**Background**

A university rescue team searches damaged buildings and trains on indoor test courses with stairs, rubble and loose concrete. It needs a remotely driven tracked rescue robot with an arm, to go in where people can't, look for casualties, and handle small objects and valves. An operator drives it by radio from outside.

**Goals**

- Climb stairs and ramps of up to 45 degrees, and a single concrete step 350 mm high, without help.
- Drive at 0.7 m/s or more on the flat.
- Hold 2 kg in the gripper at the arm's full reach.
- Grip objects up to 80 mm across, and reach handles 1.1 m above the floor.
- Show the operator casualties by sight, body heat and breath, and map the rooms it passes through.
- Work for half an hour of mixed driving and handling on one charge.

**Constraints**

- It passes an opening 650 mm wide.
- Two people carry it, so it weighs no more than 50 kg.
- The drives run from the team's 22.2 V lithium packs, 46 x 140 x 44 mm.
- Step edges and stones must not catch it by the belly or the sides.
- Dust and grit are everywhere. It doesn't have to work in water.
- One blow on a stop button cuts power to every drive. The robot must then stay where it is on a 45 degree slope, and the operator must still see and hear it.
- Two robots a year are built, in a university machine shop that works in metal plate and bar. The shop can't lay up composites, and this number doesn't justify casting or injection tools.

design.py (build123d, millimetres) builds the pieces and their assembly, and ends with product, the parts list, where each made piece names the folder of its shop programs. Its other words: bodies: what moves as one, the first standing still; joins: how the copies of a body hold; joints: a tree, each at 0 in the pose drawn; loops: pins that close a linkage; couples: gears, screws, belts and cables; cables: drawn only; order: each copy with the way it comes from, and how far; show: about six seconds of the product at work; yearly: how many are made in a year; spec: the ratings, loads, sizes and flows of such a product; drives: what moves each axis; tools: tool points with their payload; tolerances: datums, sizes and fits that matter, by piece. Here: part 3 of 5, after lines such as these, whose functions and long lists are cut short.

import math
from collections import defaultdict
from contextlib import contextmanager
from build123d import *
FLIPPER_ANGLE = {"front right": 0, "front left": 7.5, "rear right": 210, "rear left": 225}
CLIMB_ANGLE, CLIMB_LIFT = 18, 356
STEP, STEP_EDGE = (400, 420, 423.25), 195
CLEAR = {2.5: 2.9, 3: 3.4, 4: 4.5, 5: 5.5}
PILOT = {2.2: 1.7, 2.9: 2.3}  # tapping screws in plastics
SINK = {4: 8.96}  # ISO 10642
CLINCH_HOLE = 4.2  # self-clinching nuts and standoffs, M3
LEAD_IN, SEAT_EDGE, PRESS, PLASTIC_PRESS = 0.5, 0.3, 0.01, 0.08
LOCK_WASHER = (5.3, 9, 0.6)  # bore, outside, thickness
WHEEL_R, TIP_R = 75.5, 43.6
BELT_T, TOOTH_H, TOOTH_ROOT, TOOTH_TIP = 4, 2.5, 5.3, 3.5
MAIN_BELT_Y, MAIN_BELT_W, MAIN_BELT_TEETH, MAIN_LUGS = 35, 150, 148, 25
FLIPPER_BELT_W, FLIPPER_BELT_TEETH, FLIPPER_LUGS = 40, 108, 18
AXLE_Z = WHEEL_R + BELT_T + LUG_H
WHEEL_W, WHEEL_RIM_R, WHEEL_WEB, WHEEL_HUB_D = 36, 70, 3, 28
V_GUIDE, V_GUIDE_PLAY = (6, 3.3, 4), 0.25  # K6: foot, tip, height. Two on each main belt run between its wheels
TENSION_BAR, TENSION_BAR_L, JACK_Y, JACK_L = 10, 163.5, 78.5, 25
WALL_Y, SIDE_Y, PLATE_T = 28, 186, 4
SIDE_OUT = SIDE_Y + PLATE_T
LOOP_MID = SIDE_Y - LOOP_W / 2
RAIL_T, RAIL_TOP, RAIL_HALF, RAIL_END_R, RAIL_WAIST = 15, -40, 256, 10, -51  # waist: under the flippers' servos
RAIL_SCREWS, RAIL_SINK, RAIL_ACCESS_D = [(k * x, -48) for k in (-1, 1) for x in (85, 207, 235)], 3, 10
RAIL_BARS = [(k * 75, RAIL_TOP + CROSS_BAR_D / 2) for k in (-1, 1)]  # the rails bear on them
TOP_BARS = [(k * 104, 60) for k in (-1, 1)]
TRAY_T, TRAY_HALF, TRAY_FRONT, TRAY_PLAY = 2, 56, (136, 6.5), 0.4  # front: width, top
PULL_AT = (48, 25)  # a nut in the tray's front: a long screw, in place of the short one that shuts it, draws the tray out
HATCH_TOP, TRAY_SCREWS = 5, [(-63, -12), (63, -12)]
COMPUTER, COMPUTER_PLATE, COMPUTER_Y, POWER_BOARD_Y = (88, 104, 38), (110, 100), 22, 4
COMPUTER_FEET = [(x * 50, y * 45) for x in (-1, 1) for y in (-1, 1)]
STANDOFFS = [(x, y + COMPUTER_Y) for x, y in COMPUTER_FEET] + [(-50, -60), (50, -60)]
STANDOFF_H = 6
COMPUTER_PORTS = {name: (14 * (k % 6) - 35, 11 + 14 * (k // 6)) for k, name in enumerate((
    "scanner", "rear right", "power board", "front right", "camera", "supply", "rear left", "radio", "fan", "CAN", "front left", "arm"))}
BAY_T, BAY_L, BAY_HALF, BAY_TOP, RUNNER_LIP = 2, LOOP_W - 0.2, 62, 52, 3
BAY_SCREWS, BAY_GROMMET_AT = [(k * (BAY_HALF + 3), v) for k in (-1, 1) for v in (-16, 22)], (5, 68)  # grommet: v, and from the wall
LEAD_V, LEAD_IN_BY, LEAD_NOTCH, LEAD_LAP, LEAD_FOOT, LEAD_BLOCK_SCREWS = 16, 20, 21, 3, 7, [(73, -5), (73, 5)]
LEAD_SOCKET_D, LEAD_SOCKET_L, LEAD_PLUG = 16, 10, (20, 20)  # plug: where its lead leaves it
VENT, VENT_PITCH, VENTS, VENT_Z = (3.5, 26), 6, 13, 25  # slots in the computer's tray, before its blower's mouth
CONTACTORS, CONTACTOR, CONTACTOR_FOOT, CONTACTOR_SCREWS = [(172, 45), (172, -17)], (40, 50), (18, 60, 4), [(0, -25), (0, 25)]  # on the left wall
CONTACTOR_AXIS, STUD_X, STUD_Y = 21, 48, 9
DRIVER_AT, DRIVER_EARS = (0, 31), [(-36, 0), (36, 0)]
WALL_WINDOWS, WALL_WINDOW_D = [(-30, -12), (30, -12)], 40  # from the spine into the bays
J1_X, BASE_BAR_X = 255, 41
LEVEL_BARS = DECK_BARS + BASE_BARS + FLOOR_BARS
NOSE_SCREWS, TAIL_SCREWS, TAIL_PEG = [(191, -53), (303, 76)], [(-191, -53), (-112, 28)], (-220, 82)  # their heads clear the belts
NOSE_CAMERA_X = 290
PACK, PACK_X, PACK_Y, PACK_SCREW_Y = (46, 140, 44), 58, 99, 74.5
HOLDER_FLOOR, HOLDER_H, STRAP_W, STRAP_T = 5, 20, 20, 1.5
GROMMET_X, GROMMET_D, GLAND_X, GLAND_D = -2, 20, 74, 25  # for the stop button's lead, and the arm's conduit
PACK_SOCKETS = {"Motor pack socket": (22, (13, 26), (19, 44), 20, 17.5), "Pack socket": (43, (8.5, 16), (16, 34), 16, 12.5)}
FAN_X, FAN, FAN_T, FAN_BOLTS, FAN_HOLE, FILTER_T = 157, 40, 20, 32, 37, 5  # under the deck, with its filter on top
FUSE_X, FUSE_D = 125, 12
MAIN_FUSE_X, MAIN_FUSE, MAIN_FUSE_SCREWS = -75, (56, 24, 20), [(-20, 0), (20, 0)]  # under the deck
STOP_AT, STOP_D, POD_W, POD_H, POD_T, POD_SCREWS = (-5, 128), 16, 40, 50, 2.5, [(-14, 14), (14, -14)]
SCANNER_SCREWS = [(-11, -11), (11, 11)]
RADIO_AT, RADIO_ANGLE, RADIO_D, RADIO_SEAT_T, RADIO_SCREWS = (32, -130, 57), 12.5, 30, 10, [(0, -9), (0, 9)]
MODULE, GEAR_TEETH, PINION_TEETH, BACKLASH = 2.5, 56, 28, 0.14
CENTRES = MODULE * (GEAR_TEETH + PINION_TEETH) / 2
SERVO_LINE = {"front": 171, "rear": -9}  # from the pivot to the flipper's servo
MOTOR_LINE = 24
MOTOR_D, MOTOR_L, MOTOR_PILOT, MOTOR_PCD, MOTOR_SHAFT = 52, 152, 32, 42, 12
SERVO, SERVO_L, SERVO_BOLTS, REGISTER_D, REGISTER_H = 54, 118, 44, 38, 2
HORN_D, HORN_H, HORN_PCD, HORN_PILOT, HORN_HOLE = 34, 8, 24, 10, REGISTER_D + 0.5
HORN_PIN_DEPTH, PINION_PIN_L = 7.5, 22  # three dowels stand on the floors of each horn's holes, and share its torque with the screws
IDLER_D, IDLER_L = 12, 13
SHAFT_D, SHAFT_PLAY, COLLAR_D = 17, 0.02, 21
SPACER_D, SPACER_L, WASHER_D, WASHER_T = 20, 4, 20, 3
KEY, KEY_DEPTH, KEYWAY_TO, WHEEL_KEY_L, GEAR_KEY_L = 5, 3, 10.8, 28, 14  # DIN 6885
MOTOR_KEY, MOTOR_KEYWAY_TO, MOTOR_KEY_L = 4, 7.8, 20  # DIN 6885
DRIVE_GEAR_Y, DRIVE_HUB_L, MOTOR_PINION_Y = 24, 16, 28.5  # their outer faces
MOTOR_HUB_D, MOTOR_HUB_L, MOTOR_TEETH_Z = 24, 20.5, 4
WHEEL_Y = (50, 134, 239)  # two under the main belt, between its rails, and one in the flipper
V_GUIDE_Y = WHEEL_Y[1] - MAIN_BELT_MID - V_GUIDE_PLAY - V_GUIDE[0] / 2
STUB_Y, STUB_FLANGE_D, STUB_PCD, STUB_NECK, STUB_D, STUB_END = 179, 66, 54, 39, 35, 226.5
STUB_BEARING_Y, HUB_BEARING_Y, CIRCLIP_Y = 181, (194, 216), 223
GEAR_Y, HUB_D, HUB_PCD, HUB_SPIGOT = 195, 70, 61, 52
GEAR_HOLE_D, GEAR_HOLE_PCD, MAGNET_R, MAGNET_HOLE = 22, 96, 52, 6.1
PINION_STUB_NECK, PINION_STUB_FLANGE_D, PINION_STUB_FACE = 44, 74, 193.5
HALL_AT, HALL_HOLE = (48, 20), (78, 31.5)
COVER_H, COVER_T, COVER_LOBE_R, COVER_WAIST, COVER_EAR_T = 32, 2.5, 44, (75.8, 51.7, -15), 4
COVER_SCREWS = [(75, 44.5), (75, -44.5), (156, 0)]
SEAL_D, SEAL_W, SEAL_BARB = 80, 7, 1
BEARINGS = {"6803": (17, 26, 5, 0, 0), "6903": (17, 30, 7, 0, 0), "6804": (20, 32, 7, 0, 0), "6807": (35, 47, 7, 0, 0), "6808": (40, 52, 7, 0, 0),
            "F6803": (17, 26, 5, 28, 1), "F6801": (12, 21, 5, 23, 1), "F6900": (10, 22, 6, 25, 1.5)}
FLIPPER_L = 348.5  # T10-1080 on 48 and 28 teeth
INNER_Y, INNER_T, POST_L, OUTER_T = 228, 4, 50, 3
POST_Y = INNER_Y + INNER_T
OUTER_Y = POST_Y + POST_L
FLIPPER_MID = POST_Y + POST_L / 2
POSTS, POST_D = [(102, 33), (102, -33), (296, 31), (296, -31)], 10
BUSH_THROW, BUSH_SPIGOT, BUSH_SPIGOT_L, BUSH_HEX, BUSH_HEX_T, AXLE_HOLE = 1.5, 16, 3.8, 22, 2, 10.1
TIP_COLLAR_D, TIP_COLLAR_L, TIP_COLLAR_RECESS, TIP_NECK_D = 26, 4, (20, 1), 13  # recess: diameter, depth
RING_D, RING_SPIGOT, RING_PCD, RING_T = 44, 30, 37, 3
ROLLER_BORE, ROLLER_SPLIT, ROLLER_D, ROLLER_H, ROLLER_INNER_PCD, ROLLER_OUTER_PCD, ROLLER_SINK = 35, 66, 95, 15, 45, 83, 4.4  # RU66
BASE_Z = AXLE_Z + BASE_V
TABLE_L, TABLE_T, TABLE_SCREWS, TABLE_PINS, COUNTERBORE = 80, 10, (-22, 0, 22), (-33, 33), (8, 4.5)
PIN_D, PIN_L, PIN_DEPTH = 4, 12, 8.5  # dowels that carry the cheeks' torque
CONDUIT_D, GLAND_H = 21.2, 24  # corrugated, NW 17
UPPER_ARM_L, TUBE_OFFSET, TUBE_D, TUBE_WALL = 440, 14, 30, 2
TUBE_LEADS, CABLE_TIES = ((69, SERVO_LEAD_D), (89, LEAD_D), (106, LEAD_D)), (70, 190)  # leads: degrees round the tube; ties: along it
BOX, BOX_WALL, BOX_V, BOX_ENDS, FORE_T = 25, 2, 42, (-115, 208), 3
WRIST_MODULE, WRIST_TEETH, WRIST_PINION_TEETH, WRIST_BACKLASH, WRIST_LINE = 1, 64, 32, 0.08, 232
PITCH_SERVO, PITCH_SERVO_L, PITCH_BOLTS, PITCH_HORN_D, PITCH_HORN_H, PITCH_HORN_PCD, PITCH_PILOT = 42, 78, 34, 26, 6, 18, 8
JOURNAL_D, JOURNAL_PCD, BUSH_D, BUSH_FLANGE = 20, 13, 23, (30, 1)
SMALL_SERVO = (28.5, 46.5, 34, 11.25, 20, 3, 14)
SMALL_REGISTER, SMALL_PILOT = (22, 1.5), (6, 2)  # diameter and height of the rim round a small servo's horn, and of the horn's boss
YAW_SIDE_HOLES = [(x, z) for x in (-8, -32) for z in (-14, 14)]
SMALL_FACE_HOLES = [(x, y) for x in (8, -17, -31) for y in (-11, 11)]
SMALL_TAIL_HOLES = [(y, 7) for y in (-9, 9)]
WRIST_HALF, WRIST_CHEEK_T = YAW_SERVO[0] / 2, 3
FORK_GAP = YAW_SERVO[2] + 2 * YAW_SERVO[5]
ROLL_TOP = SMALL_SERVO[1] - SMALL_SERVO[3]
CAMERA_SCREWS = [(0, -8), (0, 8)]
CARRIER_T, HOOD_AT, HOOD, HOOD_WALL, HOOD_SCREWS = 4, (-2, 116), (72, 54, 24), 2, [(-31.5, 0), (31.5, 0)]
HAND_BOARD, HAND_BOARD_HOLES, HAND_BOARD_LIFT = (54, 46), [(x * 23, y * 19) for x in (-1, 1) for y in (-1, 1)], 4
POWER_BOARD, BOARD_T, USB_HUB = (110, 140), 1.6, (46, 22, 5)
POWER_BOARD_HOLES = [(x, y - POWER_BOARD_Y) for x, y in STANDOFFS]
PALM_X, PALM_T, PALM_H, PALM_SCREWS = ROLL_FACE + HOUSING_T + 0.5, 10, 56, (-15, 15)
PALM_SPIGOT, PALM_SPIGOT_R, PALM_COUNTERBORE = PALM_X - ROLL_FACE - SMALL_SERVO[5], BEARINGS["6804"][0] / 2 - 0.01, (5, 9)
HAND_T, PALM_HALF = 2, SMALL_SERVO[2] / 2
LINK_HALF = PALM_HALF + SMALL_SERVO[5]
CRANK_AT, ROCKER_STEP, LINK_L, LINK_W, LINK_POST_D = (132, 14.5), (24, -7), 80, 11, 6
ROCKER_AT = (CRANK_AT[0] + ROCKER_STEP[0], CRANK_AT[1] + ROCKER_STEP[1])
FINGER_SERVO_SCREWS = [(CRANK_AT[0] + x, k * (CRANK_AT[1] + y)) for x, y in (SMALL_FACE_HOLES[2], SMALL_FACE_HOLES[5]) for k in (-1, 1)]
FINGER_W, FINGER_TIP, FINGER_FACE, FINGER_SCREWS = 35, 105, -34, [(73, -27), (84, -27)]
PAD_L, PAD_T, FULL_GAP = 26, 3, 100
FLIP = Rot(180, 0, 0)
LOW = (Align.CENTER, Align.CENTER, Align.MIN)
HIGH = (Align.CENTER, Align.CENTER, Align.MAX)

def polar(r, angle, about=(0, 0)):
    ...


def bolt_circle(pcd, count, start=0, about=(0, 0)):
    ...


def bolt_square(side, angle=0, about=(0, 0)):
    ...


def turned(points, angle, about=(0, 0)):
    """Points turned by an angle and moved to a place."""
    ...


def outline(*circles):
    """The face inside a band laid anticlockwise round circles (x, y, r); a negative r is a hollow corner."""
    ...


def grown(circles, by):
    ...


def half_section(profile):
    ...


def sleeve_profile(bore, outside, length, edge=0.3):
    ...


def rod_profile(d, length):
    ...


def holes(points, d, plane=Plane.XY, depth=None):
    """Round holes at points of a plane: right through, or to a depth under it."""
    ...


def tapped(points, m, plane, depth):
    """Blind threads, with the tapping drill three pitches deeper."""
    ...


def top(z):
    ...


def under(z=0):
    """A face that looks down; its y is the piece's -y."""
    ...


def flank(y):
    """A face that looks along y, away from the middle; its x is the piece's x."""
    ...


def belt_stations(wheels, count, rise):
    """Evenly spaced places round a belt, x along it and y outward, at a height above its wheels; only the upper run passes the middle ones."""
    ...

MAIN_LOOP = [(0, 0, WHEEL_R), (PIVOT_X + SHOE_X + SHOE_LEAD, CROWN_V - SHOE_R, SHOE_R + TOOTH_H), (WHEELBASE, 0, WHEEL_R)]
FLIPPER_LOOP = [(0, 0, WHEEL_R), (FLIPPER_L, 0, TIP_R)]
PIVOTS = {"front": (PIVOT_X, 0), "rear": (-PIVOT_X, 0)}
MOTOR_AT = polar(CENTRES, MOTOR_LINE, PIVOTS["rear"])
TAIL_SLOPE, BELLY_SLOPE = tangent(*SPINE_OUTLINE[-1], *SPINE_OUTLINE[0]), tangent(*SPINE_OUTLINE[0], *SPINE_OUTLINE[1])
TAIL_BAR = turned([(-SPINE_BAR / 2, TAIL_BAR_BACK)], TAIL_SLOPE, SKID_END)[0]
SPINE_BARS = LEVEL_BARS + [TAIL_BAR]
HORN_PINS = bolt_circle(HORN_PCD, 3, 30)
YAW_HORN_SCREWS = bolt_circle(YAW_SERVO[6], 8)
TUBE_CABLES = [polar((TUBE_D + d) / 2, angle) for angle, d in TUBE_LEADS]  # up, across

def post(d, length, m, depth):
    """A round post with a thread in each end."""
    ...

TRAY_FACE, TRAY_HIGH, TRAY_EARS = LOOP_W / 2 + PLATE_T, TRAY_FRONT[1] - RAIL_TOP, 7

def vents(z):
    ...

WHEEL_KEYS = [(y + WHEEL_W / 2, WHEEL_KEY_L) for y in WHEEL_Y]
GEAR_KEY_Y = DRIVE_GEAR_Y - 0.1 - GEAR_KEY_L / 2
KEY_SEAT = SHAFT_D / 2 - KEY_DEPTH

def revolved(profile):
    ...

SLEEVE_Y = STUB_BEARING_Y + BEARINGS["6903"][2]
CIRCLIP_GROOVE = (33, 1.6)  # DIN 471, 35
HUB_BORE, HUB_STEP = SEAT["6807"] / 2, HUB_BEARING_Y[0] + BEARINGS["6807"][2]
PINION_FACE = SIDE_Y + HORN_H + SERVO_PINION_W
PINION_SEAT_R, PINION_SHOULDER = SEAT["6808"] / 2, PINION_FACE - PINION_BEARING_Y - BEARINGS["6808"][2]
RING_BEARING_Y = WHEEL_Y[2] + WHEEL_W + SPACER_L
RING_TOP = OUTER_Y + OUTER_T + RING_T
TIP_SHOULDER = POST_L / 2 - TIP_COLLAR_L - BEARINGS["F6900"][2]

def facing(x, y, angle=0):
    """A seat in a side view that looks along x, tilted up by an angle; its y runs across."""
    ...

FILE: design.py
def make_board_hood():
    with BuildPart() as hood:
        with BuildSketch():
            RectangleRounded(*HOOD[:2], 4)
        extrude(amount=HOOD[2])
        chamfer(hood.faces().sort_by(Axis.Z)[-1].edges(), 1.5)
        with BuildSketch():
            RectangleRounded(HOOD[0] - 2 * HOOD_WALL, HOOD[1] - 2 * HOOD_WALL, 2)
            with Locations(*HOOD_SCREWS):
                Circle(3.5, mode=Mode.SUBTRACT)
        extrude(amount=HOOD[2] - HOOD_WALL, mode=Mode.SUBTRACT)
        with BuildSketch(Plane.XZ), Locations((-10, 0), (10, 0)):  # cable ways, above and below
            SlotCenterToCenter(30, 11, rotation=90)
        extrude(amount=HOOD[1], both=True, mode=Mode.SUBTRACT)
        holes(HOOD_SCREWS, PILOT[2.2], under(), 10)
    return hood.part


# ================================================================ hand
def make_palm():
    with BuildPart() as palm:
        Box(PALM_H, 2 * PALM_HALF, PALM_T, align=LOW)
        Cylinder(PALM_SPIGOT_R, PALM_SPIGOT, align=HIGH)
        chamfer(palm.faces().sort_by(Axis.Z)[0].edges(), SEAT_EDGE)
        holes([(0, 0)], SMALL_PILOT[0])
        holes(bolt_circle(SMALL_SERVO[6], 4, 45), CLEAR[2.5])
        holes(bolt_circle(SMALL_SERVO[6], 4, 45), PALM_COUNTERBORE[0], top(PALM_T), PALM_COUNTERBORE[1])
        for k in (-1, 1):
            tapped([(v, 0) for v in PALM_SCREWS], 3, flank(k * PALM_HALF).shift_origin((0, k * PALM_HALF, PALM_T / 2)), 7.5)
    return palm.part


def make_palm_plate():
    half = [(PALM_X + 4, -26, 4), (CRANK_AT[0], -CRANK_AT[1], 15.5), (ROCKER_AT[0], -ROCKER_AT[1], 7)]
    with BuildPart() as plate:
        extrude(outline(*half, *((x, -v, r) for x, v, r in reversed(half))), amount=HAND_T)
        with BuildSketch(), Locations((CRANK_AT[0] - 28, 0)):
            RectangleRounded(12, 36, 3)
        extrude(amount=HAND_T, mode=Mode.SUBTRACT)
        for k in (-1, 1):
            holes([(CRANK_AT[0], k * CRANK_AT[1])], SMALL_REGISTER[0] + 0.5)
            holes([(ROCKER_AT[0], k * ROCKER_AT[1])], LINK_POST_D)
        holes(FINGER_SERVO_SCREWS, CLEAR[2.5])
        holes([(PALM_X + PALM_T / 2, v) for v in PALM_SCREWS], CLEAR[3])
    return plate.part


def make_crank_link():
    with BuildPart() as link:
        with BuildSketch():
            SlotCenterPoint((LINK_L / 2, 0), (0, 0), LINK_W)
            Circle(SMALL_SERVO[4] / 2 + 0.5)
        extrude(amount=HAND_T)
        holes(bolt_circle(SMALL_SERVO[6], 4, 45), CLEAR[2.5])
        holes([(0, 0)], SMALL_PILOT[0] + 0.2)
        holes([(LINK_L, 0)], CLEAR[3])
    return link.part


def make_rocker_link():
    with BuildPart() as link:
        with BuildSketch():
            SlotCenterPoint((LINK_L / 2, 0), (0, 0), LINK_W)
        extrude(amount=HAND_T)
        holes([(0, 0), (LINK_L, 0)], CLEAR[3])
    return link.part


LINK_PIN_D = LINK_POST_D - 0.06


def make_link_post():
    return post(LINK_PIN_D, 2 * LINK_HALF, 3, 7.5)


def make_finger_plate():
    with BuildPart() as plate:
        extrude(outline((0, 0, 7), (22, -23, 5), (86, FINGER_FACE + 6, 6), (77, -15, 5), (24, -3, 8)), amount=HAND_T)
        extrude(outline((33, -20, 2.5), (53, -22, 2.5), (36, -5, 2.5)), amount=HAND_T, mode=Mode.SUBTRACT)
        extrude(outline((51, -8, 2.5), (64, -21, 2.5), (69, -14, 2.5)), amount=HAND_T, mode=Mode.SUBTRACT)
        holes([(0, 0), ROCKER_STEP], LINK_POST_D)
        holes(FINGER_SCREWS, CLEAR[3])
    return plate.part


def make_finger_tip():
    with BuildPart() as tip:
        extrude(outline((70, FINGER_FACE + 2, 2), (FINGER_TIP - 1, FINGER_FACE + 1, 1), (FINGER_TIP - 5, FINGER_FACE + 7, 5), (70, FINGER_FACE + 11, 2)), amount=FINGER_W / 2, both=True)
        for end in (top(FINGER_W / 2), under(-FINGER_W / 2)):
            tapped([(x, v * end.z_dir.Z) for x, v in FINGER_SCREWS], 3, end, 7.5)
    return tip.part


def make_finger_pad():
    with BuildPart() as pad:
        with BuildSketch():
            RectangleRounded(PAD_L, FINGER_W - 1, 2)
        extrude(amount=PAD_T)
    return pad.part


# ================================================================ boards
def make_power_board():
    with BuildPart() as board:
        Box(*POWER_BOARD, BOARD_T, align=LOW)
        holes(POWER_BOARD_HOLES, 3.2)
    return board.part


def make_hand_board():
    with BuildPart() as board:
        Box(*HAND_BOARD, BOARD_T, align=LOW)
        holes(HAND_BOARD_HOLES, 2.7)
    return board.part


# ================================================================ bought pieces
# head diameter, head height, key
HEADS = {"ISO4762": {2.5: (4.5, 2.5, 2), 3: (5.5, 3, 2.5), 4: (7, 4, 3)},
         "ISO7380": {2.5: (4.7, 1.4, 1.5), 3: (5.7, 1.65, 2), 4: (7.6, 2.2, 2.5), 5: (9.5, 2.75, 3)},
         "ISO10642": {4: (SINK[4], 0, 2.5)},
         "TAPPING": {2.2: (4.2, 1.8, 1.5), 2.9: (5.5, 2.4, 2)},
         "ISO4017": {5: (8, 3.5, 0)}}
CAP, BUTTON, SUNK, TAPPER, HEX = HEADS
LOCK_NUTS = {3: (5.5, 2.4, 4), 4: (7, 3.2, 5), 5: (8, 4.7, 6.2)}  # across flats, height of the hexagon, height


def make_hex_bolt(d, length):
    across, high, _ = HEADS[HEX][d]
    with BuildPart() as bolt:
        revolve(half_section([(0, -length), (d / 2, -length, 0.1 * d), (d / 2, 0), (0, 0)]), Axis.Z)
        with BuildSketch():
            RegularPolygon(across / 2, 6, major_radius=False)
        extrude(amount=high)
    return bolt.part


def make_screw(standard, d, length):
    if standard == HEX:
        return make_hex_bolt(d, length)
    across, high, key = HEADS[standard][d]
    r, rim = d / 2, across / 2
    head = {CAP: [(r, 0), (rim, 0), (rim, high, 0.2)], BUTTON: [(r, 0), (rim, 0), (rim, 0.2 * high), (0.75 * rim, 0.7 * high), (0.45 * rim, high)],
            SUNK: [(r, r - rim), (rim, 0)], TAPPER: [(r, 0), (rim, 0), (rim, 0.55 * high), (0.65 * rim, high)]}[standard]
    with BuildPart() as screw:
        revolve(half_section([(0, -length), (r, -length, 0.1 * d), *head, (0, high)]), Axis.Z)
        with BuildSketch(top(high)):
            RegularPolygon(key / 2, 6, major_radius=False)
        extrude(amount=-0.35 * d, mode=Mode.SUBTRACT)
    return screw.part


def make_jack_screw():  # ISO 4026, M4
    with BuildPart() as jack:
        revolve(half_section([(0, -JACK_L), (2, -JACK_L, 0.75), (2, 0, 0.4), (0, 0)]), Axis.Z)
        with BuildSketch():
            RegularPolygon(1, 6, major_radius=False)
        extrude(amount=-2.5, mode=Mode.SUBTRACT)
    return jack.part


def make_nut(m, across, high, collar_to=0):
    with BuildPart() as nut:
        with BuildSketch():
            RegularPolygon(across / 2, 6, major_radius=False)
            Circle(m / 2, mode=Mode.SUBTRACT)
        extrude(amount=high)
        if collar_to:
            revolve(half_section([(m / 2, high), (0.47 * across, high), (0.4 * across, collar_to), (m / 2, collar_to)]), Axis.Z)
    return nut.part


def make_clinch_nut():
    return revolved([(1.5, -0.9), (CLINCH_HOLE / 2, -0.9), (CLINCH_HOLE / 2, 0), (3.15, 0), (3.15, 1.5), (1.5, 1.5)])


def ring(bore, outside, length, start=0):
    return revolved([(bore / 2, start), (outside / 2, start), (outside / 2, start + length), (bore / 2, start + length)])


def raceway(r, width, depth):
    return [(r, width / 2 - depth), (r - depth, width / 2), (r, width / 2 + depth)]


def make_inner_ring(name):
    bore, outside, width, _, _ = BEARINGS[name]
    r = (bore + 0.325 * (outside - bore)) / 2
    return revolved([(bore / 2, 0, 0.2), (r, 0), *raceway(r, width, 0.8), (r, width), (bore / 2, width, 0.2)])


def make_outer_ring(name):
    bore, outside, width, flange, rim = BEARINGS[name]
    r = (bore + 0.325 * (outside - bore)) / 2 + 0.25
    upper = [(outside / 2, width - rim), (flange / 2, width - rim), (flange / 2, width)] if flange else [(outside / 2, width, 0.2)]
    return revolved([(r, 0), (outside / 2, 0, 0.2), *upper, (r, width), *reversed(raceway(r, width, 1))])


def make_wheel_key():  # DIN 6885 A
    with BuildPart() as key:
        with BuildSketch():
            SlotOverall(WHEEL_KEY_L, KEY)
        extrude(amount=KEY)
    return key.part


def make_gear_key():  # DIN 6885 B
    with BuildPart() as key:
        Box(GEAR_KEY_L, KEY, KEY, align=LOW)
    return key.part


def make_circlip():  # DIN 471, 35
    with BuildPart() as clip:
        with BuildSketch():
            with Locations((0.8, 0)):
                Circle(19.6)
            with Locations((-18.5, 0)):
                RectangleRounded(6, 12, 1.5)
            Circle(CIRCLIP_GROOVE[0] / 2, mode=Mode.SUBTRACT)
            Rectangle(30, 2, align=(Align.MAX, Align.CENTER), mode=Mode.SUBTRACT)
        extrude(amount=1.5)
    return clip.part


def make_shaft_seal():  # DIN 3760, 70 x 80 x 7
    r, lip = SEAL_D / 2 + 0.15, HUB_D / 2
    return revolved([(r - 1.5, 0), (r, 0), (r, SEAL_W), (lip + 1, SEAL_W), (lip - 0.5, 3), (lip - 0.5, 2.4), (lip + 1.4, 2), (lip + 2.2, 5.5), (r - 1.5, 5.5)])


def belt(wheels, teeth, width, guides=()):
    with BuildSketch() as tooth:
        Polygon((-TOOTH_TIP / 2, -TOOTH_H), (TOOTH_TIP / 2, -TOOTH_H), (TOOTH_ROOT / 2, 0), (TOOTH_ROOT / 2, 1), (-TOOTH_ROOT / 2, 1), (-TOOTH_ROOT / 2, 0), align=None)
    back, inside = (grown(wheels[::-1], t) for t in (BELT_T, 0))
    foot, tip, high = V_GUIDE
    with BuildPart() as loop:
        with BuildSketch():
            add(back)
            add(inside, mode=Mode.SUBTRACT)
            with Locations(*belt_stations(wheels, teeth, 0)):
                add(tooth.sketch)
        extrude(amount=width / 2, both=True)
        for z in guides:
            with BuildSketch(Plane.YZ.offset(wheels[-1][0] / 2)) as guide, Locations((-WHEEL_R, z)):
                Polygon((-1, -foot / 2), (-0.1, -foot / 2), (high, -tip / 2), (high, tip / 2), (-0.1, foot / 2), (-1, foot / 2), align=None)
            sweep(guide.sketch, inside.wire())
    return loop.part


def make_main_belt():
    return belt(MAIN_LOOP, MAIN_BELT_TEETH, MAIN_BELT_W, (-V_GUIDE_Y, V_GUIDE_Y))


def make_flipper_belt():
    return belt(FLIPPER_LOOP, FLIPPER_BELT_TEETH, FLIPPER_BELT_W)


# The tapped holes of bought units: (points, thread, face, depth).
MOTOR_COLLAR = WALL_Y + PLATE_T - MOTOR_PINION_Y
MOTOR_SHAFT_END = MOTOR_COLLAR + MOTOR_HUB_L - 0.2
SCANNER, RADIO_L = (50, 50, 34), 150
TAPS = {
    "Servo case": [(bolt_square(SERVO_BOLTS), 4, top(0), 10), (bolt_square(SERVO_BOLTS), 4, under(-SERVO_L), 10)],
    "Servo horn": [(bolt_circle(HORN_PCD, 6), 4, top(HORN_H), 9)],
    "Pitch servo case": [(bolt_square(PITCH_BOLTS), 3, top(0), 7)],
    "Pitch servo horn": [(bolt_circle(PITCH_HORN_PCD, 4), 3, top(PITCH_HORN_H), 8.5)],
    "Yaw servo case": [(YAW_SIDE_HOLES, 2.5, flank(k * WRIST_HALF), 6) for k in (-1, 1)],
    "Yaw servo output": [(YAW_HORN_SCREWS, 2.5, face, 5) for face in (top(FORK_GAP / 2), under(-FORK_GAP / 2))],
    "Small servo case": [(SMALL_FACE_HOLES, 2.5, top(PALM_HALF), 5), (SMALL_FACE_HOLES, 2.5, under(-PALM_HALF), 5),
                         (SMALL_TAIL_HOLES, 2.5, Plane((-ROLL_TOP, 0, 0), x_dir=(0, -1, 0), z_dir=(-1, 0, 0)), 6)],
    "Small servo output": [(bolt_circle(SMALL_SERVO[6], 4, 45), 2.5, face, 5) for face in (top(LINK_HALF), under(-LINK_HALF))],
    "Track motor": [(bolt_circle(MOTOR_PCD, 4, 45), 5, top(0), 8)],
    "Track motor shaft": [([(0, 0)], 5, top(MOTOR_SHAFT_END), 11)],
    "Roller ring inner": [(bolt_circle(ROLLER_INNER_PCD, 8, 22.5), 4, top(ROLLER_H), ROLLER_H)],
    "Scanner": [([(x, -y) for x, y in SCANNER_SCREWS], 3, under(), 6)],
    "Radio": [(RADIO_SCREWS, 3, under(), 7)],
    "Main fuse": [(MAIN_FUSE_SCREWS, 3, under(), 7)],
    **{name: [(CAMERA_SCREWS, 2.5, under(), 6)] for name in ("Camera", "Tail camera", "Thermal camera", "Gas sensor")},
}


def unit_holes(name):
    for points, m, face, depth in TAPS[name]:
        holes(points, m, face, depth)


def servo_case(name, side, length, horn, large):
    with BuildPart() as case:
        Box(side, side, length, align=HIGH)
        chamfer(case.edges().filter_by(Axis.Z), 2.5)
        with BuildSketch(top(-0.3 * length), top(-0.75 * length)):  # seams of gearhead, motor and driver
            Rectangle(side + 2, side + 2)
            RectangleRounded(side - 1.6, side - 1.6, 5, mode=Mode.SUBTRACT)
        extrude(amount=1, mode=Mode.SUBTRACT)
        if large:
            revolve(half_section([(0, 0), (REGISTER_D / 2 - 0.02, 0), (REGISTER_D / 2 - 0.02, REGISTER_H, SEAT_EDGE), (0, REGISTER_H)]), Axis.Z)
            with Locations((0, 0, -length)):
                Cylinder(IDLER_D / 2, IDLER_L, align=HIGH)
        with Locations(*((side / 2, y, 16 - length) for y in (-8, 8))):  # sockets for supply and bus
            Box(8, 11, 11 if large else 6, mode=Mode.SUBTRACT)
        holes([(0, 0)], horn + 0.2, top(REGISTER_H), REGISTER_H + 6)
        unit_holes(name)
    return case.part


def servo_horn(name, d, high, pilot, pins=()):
    with BuildPart() as horn:
        revolve(half_section([(0, -5.95), (d / 2, -5.95), (d / 2, high, LEAD_IN), (pilot / 2 - 0.02, high), (pilot / 2 - 0.02, high + 2, 0.3), (0, high + 2)]), Axis.Z)
        if pins:
            holes(pins, PIN_D, top(high), HORN_PIN_DEPTH)
        unit_holes(name)
    return horn.part


def make_servo_case():
    return servo_case("Servo case", SERVO, SERVO_L, HORN_D, True)


def make_servo_horn():
    return servo_horn("Servo horn", HORN_D, HORN_H, HORN_PILOT, HORN_PINS)


def make_pitch_servo_case():
    return servo_case("Pitch servo case", PITCH_SERVO, PITCH_SERVO_L, PITCH_HORN_D, False)


def make_pitch_servo_horn():
    return servo_horn("Pitch servo horn", PITCH_HORN_D, PITCH_HORN_H, PITCH_PILOT)


def spigot(d, high, z):
    revolve(half_section([(0, z), (d / 2 - 0.02, z), (d / 2 - 0.02, z + high, 0.2), (0, z + high)]), Axis.Z)


def small_case(name, width, length, depth, nose, disc, *_, register=None):
    with BuildPart() as case:
        with Locations((nose, 0)):
            Box(length, width, depth, align=(Align.MAX, Align.CENTER, Align.CENTER))
        chamfer(case.edges().filter_by(Axis.Z), 1)
        if register:
            spigot(*register, depth / 2)
            holes([(0, 0)], disc + 0.2, top(depth / 2 + register[1]), register[1])
        holes([(0, 0)], 8.2)
        for face in (top(depth / 2), under(-depth / 2)):
            holes([(0, 0)], disc + 0.2, face, 3.1)
        unit_holes(name)
    return case.part


def small_output(name, width, length, depth, nose, disc, high, _, pilot=None):
    out, seat = depth / 2 + high, depth / 2 - 3
    with BuildPart() as output:
        revolve(half_section([(0, -out), (disc / 2, -out), (disc / 2, -seat), (4, -seat), (4, seat), (disc / 2, seat), (disc / 2, out), (0, out)]), Axis.Z)
        if pilot:
            spigot(*pilot, out)
        unit_holes(name)
    return output.part


def make_track_motor():
    with BuildPart() as motor:
        r = MOTOR_D / 2
        revolve(half_section([(0, -MOTOR_L), (r - 6, -MOTOR_L, 1), (r - 6, 28 - MOTOR_L), (r - 1, 28 - MOTOR_L, 1), (r - 1, -52), (r, -52), (r, 0, LEAD_IN),
                              (MOTOR_PILOT / 2 - 0.05, 0), (MOTOR_PILOT / 2 - 0.05, 3, 0.3), (0, 3)]), Axis.Z)
        holes([(0, 0)], 15.1, top(3), 13)
        unit_holes("Track motor")
    return motor.part


def make_track_motor_shaft():
    with BuildPart() as output:
        r = (MOTOR_SHAFT - SHAFT_PLAY) / 2
        revolve(half_section([(0, -9.95), (7.5, -9.95), (7.5, MOTOR_COLLAR), (r, MOTOR_COLLAR), (r, MOTOR_SHAFT_END, 0.3), (0, MOTOR_SHAFT_END)]), Axis.Z)
        with Locations((MOTOR_KEYWAY_TO - 0.3, 0, (MOTOR_COLLAR + MOTOR_SHAFT_END) / 2)):  # 44 MPa on its flank, 120 at the motor's peak
            Box(3, MOTOR_KEY - 0.03, MOTOR_KEY_L, align=(Align.MAX, Align.CENTER, Align.CENTER))
        unit_holes("Track motor shaft")
    return output.part


def make_roller_ring_outer():
    with BuildPart() as outer:
        revolve(half_section(sleeve_profile(ROLLER_SPLIT + 0.2, ROLLER_D, ROLLER_H)), Axis.Z)
        holes(bolt_circle(ROLLER_OUTER_PCD, 8), CLEAR[4])
        holes(bolt_circle(ROLLER_OUTER_PCD, 8), COUNTERBORE[0], top(ROLLER_H), ROLLER_SINK)
    return outer.part


def make_roller_ring_inner():
    with BuildPart() as inner:
        revolve(half_section(sleeve_profile(ROLLER_BORE, ROLLER_SPLIT, ROLLER_H)), Axis.Z)
        unit_holes("Roller ring inner")
    return inner.part


def make_wrist_bush():
    (flange, t), r = BUSH_FLANGE, BUSH_D / 2 + 2 * PRESS
    return revolved([(JOURNAL_D / 2, 0), (r, 0, 0.3), (r, FORE_T), (flange / 2, FORE_T), (flange / 2, FORE_T + t), (JOURNAL_D / 2, FORE_T + t)])


def sensor(name, size, lens, reach):
    with BuildPart() as box:
        Box(*size, align=LOW)
        fillet(box.edges().filter_by(Axis.Z), 3)
        with Locations((0, 0, size[2])):
            Cylinder(lens / 2, reach, align=LOW)
        holes([(0, 0)], lens - 4, top(size[2] + reach), 1.5)
        unit_holes(name)
    return box.part


def make_camera():
    return sensor("Camera", (22, 24, 20), 14, 10)


def make_tail_camera():
    return sensor("Tail camera", (36, 25, 46), 16, 6)


def make_thermal_camera():
    return sensor("Thermal camera", (40, 32, 42), 26, 16)


def make_gas_sensor():
    return sensor("Gas sensor", (40, 38, 18), 20, 4)


def make_scanner():
    with BuildPart() as scanner:
        Box(*SCANNER, align=LOW)
        fillet(scanner.edges().filter_by(Axis.Z), 5)
        revolve(half_section([(0, 30), (23, 30), (23, 42), (19, 42), (21, 60), (23, 60), (23, 70, 2), (0, 70)]), Axis.Z)
        unit_holes("Scanner")
    return scanner.part


def make_radio():
    with BuildPart() as radio:
        r = RADIO_D / 2
        revolve(half_section([(0, 0), (r, 0, 1), (r, RADIO_L, 2), (10, RADIO_L), (10, RADIO_L + 14), (13, RADIO_L + 14, 1), (13, 240, 4), (0, 240)]), Axis.Z)
        unit_holes("Radio")
    return radio.part


def make_pack():
    with BuildPart() as pack:
        Box(*PACK, align=LOW)
        fillet(pack.edges().filter_by(Axis.Y), 3)
    return pack.part


def make_strap():
    high = PACK[2] + HOLDER_FLOOR - STRAP_T - 0.5
    with BuildPart() as strap:
        with BuildSketch(Plane.XZ), Locations((0, STRAP_T + 0.5 + high / 2)):
            RectangleRounded(PACK[0] + 2 * STRAP_T, high + 2 * STRAP_T, 3)
            Rectangle(PACK[0], high, mode=Mode.SUBTRACT)
        extrude(amount=STRAP_W / 2, both=True)
    return strap.part


def make_grommet(hole, sheet, bore):
    r = hole / 2
    return revolved([(bore / 2, -sheet - 2), (r + 2, -sheet - 2, 1), (r + 2, -sheet), (r, -sheet), (r, 0), (r + 2, 0), (r + 2, 2, 1), (bore / 2, 2)])


def make_cable_tie():
    held = [(0, 0, TUBE_D / 2), *((*TUBE_CABLES[k], TUBE_LEADS[k][1] / 2) for k in (0, -1))]
    outside, inside = grown(held, 1), grown(held, 0)
    with BuildPart() as tie:
        extrude(outside - inside, amount=3.6)
    return tie.part


def pack_socket(name):  # in the deck, with the plug of the pack's lead in it
    _, body, flange, high, ears = PACK_SOCKETS[name]
    with BuildPart() as socket:
        with BuildSketch():
            RectangleRounded(*flange, 4)
        extrude(amount=3)
        with BuildSketch(top(-10)):
            RectangleRounded(*body, 1.5)
        extrude(amount=10 + high)
        holes([(0, -ears), (0, ears)], CLEAR[3])
    return socket.part


def make_contactor():
    """It lies on its foot, with its studs toward +x."""
    (d, length), (foot, span, t) = CONTACTOR, CONTACTOR_FOOT
    with BuildPart() as contactor:
        with BuildSketch():
            RectangleRounded(foot, span, 4)
        extrude(amount=t)
        with BuildSketch(Plane.YZ.offset(-foot / 2 - 1)), Locations((0, CONTACTOR_AXIS)):
            Circle(d / 2)
        extrude(amount=length)
        with BuildSketch(Plane.YZ), Locations((-STUD_Y, CONTACTOR_AXIS), (STUD_Y, CONTACTOR_AXIS)):  # the studs, under their boots
            Circle(6)
        extrude(amount=STUD_X)
        holes(CONTACTOR_SCREWS, CLEAR[4])
    return contactor.part


def make_fan():
    with BuildPart() as fan:
        with BuildSketch():
            RectangleRounded(FAN, FAN, 3)
            Circle(FAN / 2 - 1, mode=Mode.SUBTRACT)
            Circle(10)
        extrude(amount=FAN_T)
        with BuildSketch(top(FAN_T)), PolarLocations(0, 2, 45, 180):  # struts
            Rectangle(FAN, 2)
        extrude(amount=-2)
        with Locations((0, 0, FAN_T / 2 - 1)), PolarLocations(13, 7):  # blades
            Box(10, 1, 12, rotation=(35, 0, 0))
        holes(bolt_square(FAN_BOLTS), CLEAR[3])
    return fan.part


def make_fan_filter():
    with BuildPart() as guard:
        with BuildSketch():
            RectangleRounded(FAN + 2, FAN + 2, 4)
            Circle(FAN_HOLE / 2, mode=Mode.SUBTRACT)
        extrude(amount=FILTER_T)
        with BuildSketch(top(FILTER_T)), GridLocations(5, 1, 7, 1):
            Rectangle(1.2, FAN)
        extrude(amount=-1.5)
        holes(bolt_square(FAN_BOLTS), CLEAR[3])
    return guard.part


def make_lead_socket():  # 16 mm panel hole, with its angled plug in it, whose lead leaves along x
    with BuildPart() as socket:
        r = LEAD_SOCKET_D / 2
        revolve(half_section([(0, -LEAD_SOCKET_L), (r, -LEAD_SOCKET_L, LEAD_IN), (r, 0), (r + 2, 0), (r + 2, 2), (r, 2), (r, 4), (r + 1, 4), (r + 1, 13), (r, 13),
                              (r, LEAD_PLUG[1] + r, 2), (0, LEAD_PLUG[1] + r)]), Axis.Z)
        with BuildSketch(Plane.YZ), Locations((0, LEAD_PLUG[1])):
            Circle(r - 1.5)
        extrude(amount=LEAD_PLUG[0])
    return socket.part


def make_fuse_holder():  # 12 mm panel hole
    return revolved([(0, -26), (5, -26), (5, -10), (FUSE_D / 2, -10), (FUSE_D / 2, 0), (7.5, 0), (7.5, 3), (6, 3), (6, 11, 1), (0, 11)])


def make_main_fuse():  # a strip fuse in its covered holder
    with BuildPart() as holder:
        Box(*MAIN_FUSE, align=LOW)
        fillet(holder.edges().filter_by(Axis.Z), 4)
        unit_holes("Main fuse")
    return holder.part


def make_conduit_gland():  # M25 x 1.5
    r = CONDUIT_D / 2
    with BuildPart() as gland:
        revolve(half_section([(r - 1, -10), (GLAND_D / 2, -10, LEAD_IN), (GLAND_D / 2, 0), (r + 3, 0), (r + 3, GLAND_H, 1.5), (r, GLAND_H, 1), (r, 0), (r - 1, 0)]), Axis.Z)
        with BuildSketch():
            RegularPolygon(15, 6, major_radius=False)
            Circle(r, mode=Mode.SUBTRACT)
        extrude(amount=5)
    return gland.part


def make_stop_button():  # 16 mm panel hole
    return revolved([(0, -27), (7, -27), (7, -11), (STOP_D / 2, -11), (STOP_D / 2, 0), (11, 0), (11, 5), (7, 5), (7, 10), (15, 10), (15, 16), (9, 20), (0, 21)])


def make_motor_driver():
    with BuildPart() as driver:
        Box(80, 34, 2, align=LOW)
        Box(62, 34, 18, align=LOW)
        with Locations((0, 0, 18)), GridLocations(6, 1, 9, 1):  # cooling fins
            Box(3, 34, 4, align=HIGH, mode=Mode.SUBTRACT)
        holes(DRIVER_EARS, CLEAR[3])
    return driver.part


def make_computer():
    """Its blower draws through the lid, and blows out of the outer face."""
    mouth = Plane.XZ.offset(-COMPUTER[1] / 2) * vents(VENT_Z - STANDOFF_H)
    with BuildPart() as computer:
        Box(*COMPUTER_PLATE, 2, align=LOW)
        Box(*COMPUTER, align=LOW)
        holes(COMPUTER_FEET, CLEAR[3])
        with Locations((0, -20, COMPUTER[2])), GridLocations(VENT_PITCH, 1, 9, 1):
            Box(VENT[0], 44, 4, align=HIGH, mode=Mode.SUBTRACT)
        extrude(mouth, amount=4, dir=(0, -1, 0), mode=Mode.SUBTRACT)
        with Locations(*((x, -COMPUTER[1] / 2, z) for x, z in COMPUTER_PORTS.values())):  # sockets
            Box(11, 8, 7, mode=Mode.SUBTRACT)
    return computer.part


def make_hall_switch():
    with BuildPart() as switch:
        Box(16, 8, 3, align=LOW)
    return switch.part


def make_magnet():
    return revolved([(0, 0), (3, 0), (3, 3), (0, 3)])


def make_dowel(d, length):
    return revolved(rod_profile(d, length))


def make_usb_hub():
    with BuildPart() as hub:
        Box(*USB_HUB, align=LOW)
    return hub.part


def make_step():
    with BuildPart() as block:
        Box(*STEP, align=(Align.MIN, Align.CENTER, Align.MIN))
    return block.part


# ================================================================ where each copy stands, in the order of assembly
PLACES, BODIES, JOINS, ORDER, SCREWS = defaultdict(list), {"frame": []}, [], [], {}
JOINTS, COUPLES, DRIVES, LOOPS = [], [], [], []
BENCH = [ORDER]
SIDES = {"right": -1, "left": 1}
UP, ACROSS = (0, 0, 1), (0, 1, 0)
POSE = Pos(0, 0, CLIMB_LIFT) * Rot(0, -CLIMB_ANGLE, 0)


def side_view(x, y, z, angle=0):
    """x along the robot, turned up by an angle; z toward the robot's right."""
    along, up = polar(1, angle)
    return Plane((x, y, z), x_dir=(along, 0, up), z_dir=(0, -1, 0)).location


def outward(side, at, angle=0):
    """On the robot's middle plane at (x, v), with z out toward one side."""
    return side_view(at[0], 0, AXLE_Z + at[1], angle) * (FLIP if side > 0 else Location())


def upright(side, y, thickness):
    """For a plate that stands from y outward, the same way round on both sides."""
    return side_view(0, y + thickness if side > 0 else -y, AXLE_Z)


def on_plate(y, toward):
    """Upright on a plate's face at y, with z toward one side."""
    return Pos(0, y, AXLE_Z) * Rot(0, 0, 90 + 90 * toward) * side_view(0, 0, 0)


def out(z):
    return Pos(0, 0, z)


def back(z):
    """At z, looking the other way."""
    return Pos(0, 0, z) * FLIP


def spot(place, *point):
    return [round(v, 3) for v in (place * Pos(*point)).position] if point else [round(v, 3) for v in place.position]


def heading(place, way=UP):
    return [round(v, 5) for v in (place * Pos(*way)).position - place.position]


def stand(piece, body, place):
    PLACES[piece].append(POSE * place)
    copy = f"{piece}-{len(PLACES[piece])}"
    BODIES.setdefault(body, []).append(copy)
    return copy


def step(copies, way, travel=80, **words):
    moves = {} if "in_place" in words or "path" in words or not any("put" in one for one in BENCH[-1]) else {"from": heading(POSE, way), "travel": travel}
    BENCH[-1].append({"put": copies, **moves, **words})


def put(piece, body, *places, way=UP, travel=80, **words):
    """Copies that come to their places in one step, along a direction of their own."""
    copies = [stand(piece, body, place) for place in places]
    step(copies, heading(places[0], way), travel, **words)
    return copies if len(copies) > 1 else copies[0]


def unit(fixed, moving, way=UP, travel=160):
    """The two parts of a bought unit, each as (piece, body, place)."""
    copies = [stand(*fixed), stand(*moving)]
    step(copies, heading(fixed[2], way), travel)
    return copies


def bearing(name, place, housing, axle, travel=60):
    """Presses a bearing into its housing; housing and axle are (body, copy), or (body, None) for a sliding seat."""
    rings = unit((f"Bearing {name} outer ring", housing[0], place), (f"Bearing {name} inner ring", axle[0], place), travel=travel)
    for one, (_, seat) in zip(rings, (housing, axle)):
        JOINS.extend([[one, seat, "press"]] if seat else [])
    return rings


def screw(standard, d, length, body, places):
    kind = {CAP: "Cap screw M", BUTTON: "Button screw M", SUNK: "Countersunk screw M", TAPPER: "Tapping screw ", HEX: "Hexagon bolt M"}[standard]
    SCREWS[f"{kind}{d}x{length}"] = (standard, d, length)
    return put(f"{kind}{d}x{length}", body, *places, travel=length + 6)


def on(place, points=((0, 0),)):
    return [place * Pos(x, y) for x, y in points]


def through(side, points, y, inward=False):
    """Places of screws that run across the robot, their heads at y."""
    return [outward(side, at) * (back(y) if inward else out(y)) for at in points]


@contextmanager
def group(name, way=None, travel=400, **words):
    """What is built on the bench first, and then goes in as one."""
    BENCH.append([])
    yield
    steps = BENCH.pop()
    BENCH[-1].append({"group": name, "steps": steps})
    step(["@" + name], way, travel, **words)


def hinge(name, parent, body, place, axis, span=None):
    JOINTS.append({"name": name, "type": "hinge", "on": parent, "moves": body, "at": spot(POSE * place), "axis": heading(POSE, axis), **({"range": list(span)} if span else {})})


def meshing(line, wheel_angle, wheel_teeth, pinion_teeth):
    """The angle of a pinion that lies along a line from its wheel."""
    return line + 180 + ((line - wheel_angle) * wheel_teeth + 180) / pinion_teeth


def key_at(axle, y):
    return axle * Plane((KEY_SEAT, 0, y), x_dir=(0, 0, 1), z_dir=(1, 0, 0)).location


def end_screw(body, place, head=BUTTON):
    """Inside the spine it has a hexagon head, for a spanner from the side."""
    put("End washer", body, place, travel=20)
    put("Lock washer", body, place * out(WASHER_T), travel=20)
    screw(head, 5, 12, body, [place * out(WASHER_T + LOCK_WASHER[2])])


def pin(body, places, into):
    """Dowels through a cheek, flush with its face."""
    JOINS.extend([one, into, "press"] for one in put("Cheek dowel", body, *(at * out(-PIN_L) for at in places), travel=20))

def pin_horn(body, place, piece="Cheek dowel"):
    """Dowels (h8) that slide into a horn, so that no force of fitting goes through the servo."""
    return put(piece, body, *on(place * out(HORN_H - HORN_PIN_DEPTH), HORN_PINS), travel=20)


def bond_dowels(dowels, into):
    # Anaerobic retaining compound (Loctite 638) beds a horn's dowels in what it drives, and cures with the screws tight.
    # The horn's holes and pilot are waxed, so that the servo comes off again; its face stays dry.
    JOINS.extend([one, into, "glue"] for one in dowels)


def camera(piece, body, seat, wall, way=UP):
    copy = put(piece, body, seat, way=way)
    screw(BUTTON, 2.5, 8 if wall < 5 else 10, body, on(seat * back(-wall), CAMERA_SCREWS))
    return copy


def bond_lugs(piece, body, band, place, wheels, count):
    for at in belt_stations(wheels, count, BELT_T):
        JOINS.append([put(piece, body, place * at, way=(0, 1, 0), travel=16), band, "glue"])


# Servo, 200 W: 44.7 N m at 29 rpm. Track motor: 8.3 N m at 190 rpm. A spur stage loses 5 %.
SERVO_RATED, SERVO_PEAK, SERVO_SPEED, SPUR = 44.7, 70, 174, 0.95
RATIO, WRIST_RATIO = GEAR_TEETH / PINION_TEETH, WRIST_TEETH / WRIST_PINION_TEETH
WHEELS, WALL_IN = {}, WALL_Y + PLATE_T
TRAYS = {name: Pos(0, side * LOOP_MID, AXLE_Z + RAIL_TOP) * Rot(0, 0, 90 - 90 * side) for name, side in SIDES.items()}
POWER_BOARD_AT, COMPUTER_AT = TRAYS["right"] * Pos(0, POWER_BOARD_Y, STANDOFF_H), TRAYS["left"] * Pos(0, COMPUTER_Y, STANDOFF_H)
CONTACTORS_AT, LEAD_SOCKETS = [side_view(x, WALL_Y, AXLE_Z + v, 180) for x, v in CONTACTORS], {}


def drive(joint, by, rated, peak, speed, ratio=1, brake=False):
    gain = ratio * SPUR if ratio > 1 else 1
    DRIVES.append({"joint": joint, "by": by, "rated": round(rated * gain, 1), "peak": round(peak * gain, 1), "speed": speed / ratio, "brake": brake})


def fit_rail(y, toward):
    put("Slide rail", "frame", on_plate(y, toward))
    screw(BUTTON, 4, 16, "frame", on(on_plate(y, toward) * out(RAIL_T - RAIL_SINK), RAIL_SCREWS))


def fit_spine_wall(name, side):
    """A wall of the spine with all that its track runs round."""
    motor, rear = f"{name} motor", f"rear {name} shaft"
    wall = put(f"{name.capitalize()} spine wall", "frame", upright(side, WALL_Y, PLATE_T))
    JOINS.extend([one, wall, "snap"] for one in put("Wall grommet", "frame", *through(side, WALL_WINDOWS, WALL_IN)))
    for end, pivot in PIVOTS.items():
        bearing("F6803", outward(side, pivot) * out(WALL_Y), ("frame", wall), (f"{end} {name} shaft", None))
    spindle = outward(side, MOTOR_AT, meshing(MOTOR_LINE, 0, GEAR_TEETH, PINION_TEETH))
    by = unit(("Track motor", "frame", outward(side, MOTOR_AT) * back(WALL_IN)), ("Track motor shaft", motor, spindle * back(WALL_IN)), way=(0, 0, -1))
    screw(BUTTON, 5, 10, "frame", through(side, bolt_circle(MOTOR_PCD, 4, 45, MOTOR_AT), WALL_Y, True))
    pinion = put("Motor pinion", motor, spindle * back(MOTOR_PINION_Y))
    end_screw(motor, spindle * back(MOTOR_PINION_Y - MOTOR_HUB_L), HEX)
    put("Motor driver", "frame", outward(side, DRIVER_AT) * out(WALL_IN))
    screw(BUTTON, 3, 6, "frame", through(side, turned(DRIVER_EARS, 0, DRIVER_AT), WALL_IN + 2))
    put("Cross bar", "frame", *through(side, RAIL_BARS + TOP_BARS, WALL_IN), travel=200)
    screw(BUTTON, 5, 12, "frame", through(side, RAIL_BARS + TOP_BARS, WALL_Y, True))
    fit_rail(side * WALL_IN, side)
    with group(f"{name} bay", (0, side, 0), 200):
        bay_at = on_plate(side * WALL_IN, side)
        bay = put("Bay", "frame", bay_at)
        for piece, k in (("Lead grommet", side), ("Blind grommet", -side)):
            JOINS.append([put(piece, "frame", bay_at * Pos(k * BAY_HALF, *BAY_GROMMET_AT) * Rot(0, 90 * k, 0)), bay, "snap"])
    screw(TAPPER, 2.9, 13, "frame", through(side, BAY_SCREWS, WALL_Y, True))
    for place in CONTACTORS_AT if side > 0 else ():
        put("Contactor", "frame", place)
        screw(BUTTON, 4, 8, "frame", on(place * out(CONTACTOR_FOOT[2]), CONTACTOR_SCREWS))
    for end, pivot in PIVOTS.items():
        body, axle = f"{end} {name} shaft", outward(side, pivot)
        with group(body, (0, side, 0)):
            put("Drive shaft" if end == "rear" else "Idler shaft", body, axle)
            put("Wheel key", body, *(key_at(axle, y) for y, _ in WHEEL_KEYS[:2]))
            WHEELS[body] = put("Track wheel", body, axle * out(WHEEL_Y[0]), way=(0, 0, -1), travel=120)
            put("Inner spacer", body, axle * back(WHEEL_Y[0]))
        hinge(f"{name} track" if end == "rear" else f"{name} idler", "frame", body, axle * out(LOOP_MID), ACROSS)
    axle = outward(side, PIVOTS["rear"])
    put("Spacer", rear, axle * back(WALL_Y))
    for angle in (0, 180):
        put("Gear key", rear, key_at(axle * Rot(0, 0, angle), GEAR_KEY_Y), travel=20)
    gear = put("Drive gear", rear, axle * back(DRIVE_GEAR_Y))
    end_screw(rear, axle * back(DRIVE_GEAR_Y - DRIVE_HUB_L), HEX)
    hinge(motor, "frame", motor, spindle * out(WALL_IN), ACROSS)
    COUPLES.append({"follows": motor, "drive": f"{name} track", "ratio": -RATIO, "between": [pinion, gear]})
    # The motor's spring-applied brake holds 0.6 x 42 = 25 N m at the wheels; 44.3 kg on a slope of 45 degrees ask 13.8 of each track.
    drive(f"{name} track", by, 8.3, 22, 1140, RATIO, brake=True)


def fit_tray(name, side):
    """The right tray carries the power board; the left one the computer, whose warm air leaves by its slots."""
    tray_at, standoffs = TRAYS[name], STANDOFFS if side < 0 else STANDOFFS[:len(COMPUTER_FEET)]
    with group(f"{name} tray", (0, side, 0), 200):
        tray = put("Tray" if side < 0 else "Computer tray", "frame", tray_at)
        JOINS.extend([one, tray, "press"] for one in put("Standoff", "frame", *on(tray_at, standoffs), way=(0, 0, -1)))
        nut_at = tray_at * Plane((PULL_AT[0], TRAY_FACE, PULL_AT[1]), z_dir=(0, -1, 0)).location
        JOINS.append([put("Clinch nut", "frame", nut_at, travel=20), tray, "press"])
        screw(BUTTON, 3, 6, "frame", [nut_at * back(-TRAY_T)])
        if side > 0:
            put("Computer", "frame", COMPUTER_AT)
        else:
            put("Power board", "frame", POWER_BOARD_AT)
        screw(BUTTON, 3, 6, "frame", on(tray_at * out(STANDOFF_H + (BOARD_T if side < 0 else 2)), standoffs))
    screw(BUTTON, 4, 6, "frame", through(side, TRAY_SCREWS, SIDE_OUT + TRAY_T))


def fit_flipper_drive(corner, side, plate):
    end = corner.split()[0]
    flipper, horn_body, line = f"{corner} flipper", f"{corner} pinion", SERVO_LINE[end]
    axle, hub = outward(side, PIVOTS[end]), outward(side, PIVOTS[end], FLIPPER_ANGLE[corner])
    block = outward(-side, (0, LEAD_V), 0 if end == "front" else 180) * out(-SIDE_Y)
    LEAD_SOCKETS[corner] = block * Pos(BAY_HALF - BAY_T, 0, LEAD_IN_BY) * Rot(0, -90, 0)
    with group(f"{corner} lead block", (0, -side, 0), 60):
        put("Lead block", "frame", block)
        put("Lead socket", "frame", LEAD_SOCKETS[corner])
        put("Lead socket nut", "frame", LEAD_SOCKETS[corner] * back(-BAY_T - 0.3 - LEAD_LAP), travel=30)
    screw(TAPPER, 2.9, 9.5, "frame", on(block * back(-PLATE_T), LEAD_BLOCK_SCREWS))
    stub = put("Stub axle", "frame", axle, way=(0, 0, -1))
    screw(BUTTON, 5, 10, "frame", on(axle * out(SIDE_OUT), bolt_circle(STUB_PCD, 4, 45)))
    bearing("6903", axle * back(SLEEVE_Y), ("frame", stub), (f"{corner} shaft", None))
    servo_at = polar(CENTRES, line, PIVOTS[end])
    case, horn = outward(side, servo_at, line), outward(side, servo_at, meshing(line, FLIPPER_ANGLE[corner], GEAR_TEETH, PINION_TEETH))
    put("Pinion stub", "frame", case)
    by = unit(("Servo case", "frame", case * out(SIDE_Y)), ("Servo horn", horn_body, horn * out(SIDE_Y)), way=(0, 0, -1))
    screw(SUNK, 4, 16, "frame", on(case * out(PINION_STUB_FACE), bolt_square(SERVO_BOLTS)))
    JOINS.append([put("Hall switch", "frame", outward(side, turned([HALL_AT], line, PIVOTS[end])[0], line) * out(SIDE_OUT)), plate, "glue"])
    dowels = pin_horn(horn_body, horn * out(SIDE_Y), "Pinion dowel")
    bond_dowels(dowels, put("Horn spacer", horn_body, horn * out(SIDE_Y + HORN_H), travel=40))
    with group(horn_body, (0, side, 0), 60):
        pinion = put("Servo pinion", horn_body, horn * out(PINION_FACE) * Rot(0, 180, 0))
        bearing("6808", horn * back(PINION_FACE - PINION_SHOULDER), (horn_body, pinion), ("frame", None))
    bond_dowels(dowels, pinion)
    screw(CAP, 4, 20, horn_body, on(horn * out(PINION_FACE), bolt_circle(HORN_PCD, 6)))
    with group(f"{corner} hub", (0, side, 0), 100):
        gear = put("Flipper gear", flipper, hub)
        JOINS.append([put("Magnet", flipper, hub * Pos(MAGNET_R, 0) * back(GEAR_Y + 3)), gear, "glue"])
        bearing("6807", hub * back(HUB_STEP), (flipper, gear), ("frame", None))
        bearing("6807", hub * out(HUB_BEARING_Y[1]), (flipper, gear), ("frame", None))
    JOINS.append([put("Circlip", "frame", axle * out(CIRCLIP_Y)), stub, "snap"])
    with group(f"{corner} cover", (0, side, 0), 100):
        cover_at = outward(side, PIVOTS[end], line) * out(SIDE_OUT)
        cover = put("Gear cover", "frame", cover_at)
        JOINS.append([put("Shaft seal", "frame", cover_at * out(COVER_H - SEAL_BARB - SEAL_W)), cover, "press"])
    screw(BUTTON, 4, 8, "frame", on(cover_at * out(COVER_EAR_T), COVER_SCREWS))
    screw(TAPPER, 2.9, 6.5, "frame", [cover_at * Pos(CENTRES, 0, COVER_H)])
    hinge(flipper, "frame", flipper, hub * out(INNER_Y), (0, -1, 0) if end == "front" else ACROSS)
    hinge(horn_body, "frame", horn_body, horn * out(SIDE_OUT), JOINTS[-1]["axis"])
    COUPLES.append({"follows": horn_body, "drive": flipper, "ratio": -RATIO, "between": [pinion, gear]})
    drive(flipper, by, SERVO_RATED, SERVO_PEAK, SERVO_SPEED, RATIO)


def fit_flipper(corner, side):
    end, name = corner.split()
    flipper, shaft_body, tip_body = f"{corner} flipper", f"{corner} shaft", f"{corner} tip"
    axle, arm = outward(side, PIVOTS[end]), outward(side, PIVOTS[end], FLIPPER_ANGLE[corner])
    tip = arm * Pos(FLIPPER_L, 0, FLIPPER_MID)
    put("Sleeve", shaft_body, axle * out(SLEEVE_Y), travel=160)
    with group(f"{corner} inner plate", (0, side, 0), 140):
        put("Inner plate", flipper, arm * out(INNER_Y))
        put("Flipper post", flipper, *on(arm * out(POST_Y), POSTS))
        screw(BUTTON, 4, 12, flipper, on(arm * back(INNER_Y), POSTS))
        put("Belt guide", flipper, arm * out(FLIPPER_MID))
    screw(BUTTON, 5, 12, flipper, on(arm * out(POST_Y), bolt_circle(HUB_PCD, 6)))
    put("Wheel key", shaft_body, key_at(axle, WHEEL_KEYS[2][0]), travel=20)
    wheel = put("Flipper wheel", shaft_body, axle * out(WHEEL_Y[2]))
    put("Spacer", shaft_body, axle * out(WHEEL_Y[2] + WHEEL_W))
    with group(tip_body, (0, side, 0), 100):
        pulley = put("Tip pulley", tip_body, tip)
        bearing("F6900", tip * out(TIP_SHOULDER), (tip_body, pulley), (flipper, None))
        put("Tip axle", flipper, tip, way=(0, 0, -1))
        bearing("F6900", tip * back(-TIP_SHOULDER), (tip_body, pulley), (flipper, None))
        for face in (out(POST_L / 2 - TIP_COLLAR_L), back(TIP_COLLAR_L - POST_L / 2)):
            put("Tip collar", flipper, tip * face, travel=20)
    # The endless belt, with its lugs on, is laid round the loose pulley and slides on with it; without its bushes the axle leaves it 6 slack
    band = put("Flipper belt", flipper, arm * out(FLIPPER_MID), in_place="wound")
    bond_lugs("Flipper lug", flipper, band, arm * out(FLIPPER_MID), FLIPPER_LOOP, FLIPPER_LUGS)
    with group(f"{corner} outer plate", (0, side, 0), 60):
        put("Outer plate", flipper, arm * out(OUTER_Y))
        hub_ring = put("Hub ring", flipper, arm)
        screw(BUTTON, 3, 6, flipper, on(arm * out(RING_TOP), bolt_circle(RING_PCD, 4, 45)))
        bearing("6803", arm * back(RING_BEARING_Y + BEARINGS["6803"][2]), (flipper, hub_ring), (shaft_body, None))
    screw(BUTTON, 4, 10, flipper, on(arm * out(OUTER_Y + OUTER_T), POSTS))
    for face in (arm * Pos(FLIPPER_L, 0, INNER_Y) * Rot(0, 180, 0), arm * Pos(FLIPPER_L, 0, OUTER_Y + OUTER_T)):
        put("Eccentric bush", flipper, face, travel=20)
        screw(BUTTON, 5, 12, flipper, [face * out(BUSH_HEX_T)])
    end_screw(shaft_body, axle * out(RING_BEARING_Y + BEARINGS["6803"][2]))
    hinge(tip_body, flipper, tip_body, tip, ACROSS)
    COUPLES.append({"follows": tip_body, "drive": f"{name} track" if end == "rear" else f"{name} idler", "between": [pulley, wheel], "belt": band})


# ---------------------------------------------------------------- chassis
BASE = Pos(J1_X, 0, BASE_Z)
with group("right side"):
    fit_spine_wall("right", -1)
put("Spine bar", "frame", *(Pos(x, 0, AXLE_Z + v) for x, v in LEVEL_BARS), Pos(TAIL_BAR[0], 0, AXLE_Z + TAIL_BAR[1]) * Rot(0, 90 - TAIL_SLOPE, 0), way=ACROSS)
screw(SUNK, 4, 12, "frame", through(-1, SPINE_BARS, WALL_IN))
put("Tail cap", "frame", side_view(0, 0, AXLE_Z), way=(0, 0, -1))
with group("nose", ACROSS, 100):
    put("Nose cap", "frame", side_view(0, 0, AXLE_Z))
    NOSE_CAMERA = side_view(0, 0, AXLE_Z) * facing(NOSE_CAMERA_X, 0).location
    camera("Camera", "frame", NOSE_CAMERA, 3, way=(0, -1, 0))
screw(TAPPER, 2.9, 13, "frame", through(-1, NOSE_SCREWS + TAIL_SCREWS, WALL_IN))
with group("left side", ACROSS):
    fit_spine_wall("left", 1)
screw(SUNK, 4, 12, "frame", through(1, SPINE_BARS, WALL_IN))
screw(TAPPER, 2.9, 13, "frame", through(1, NOSE_SCREWS + TAIL_SCREWS, WALL_IN))
put("Spine floor", "frame", side_view(0, 0, AXLE_Z), way=(*polar(1, (TAIL_SLOPE + BELLY_SLOPE) / 2), 0), travel=400)
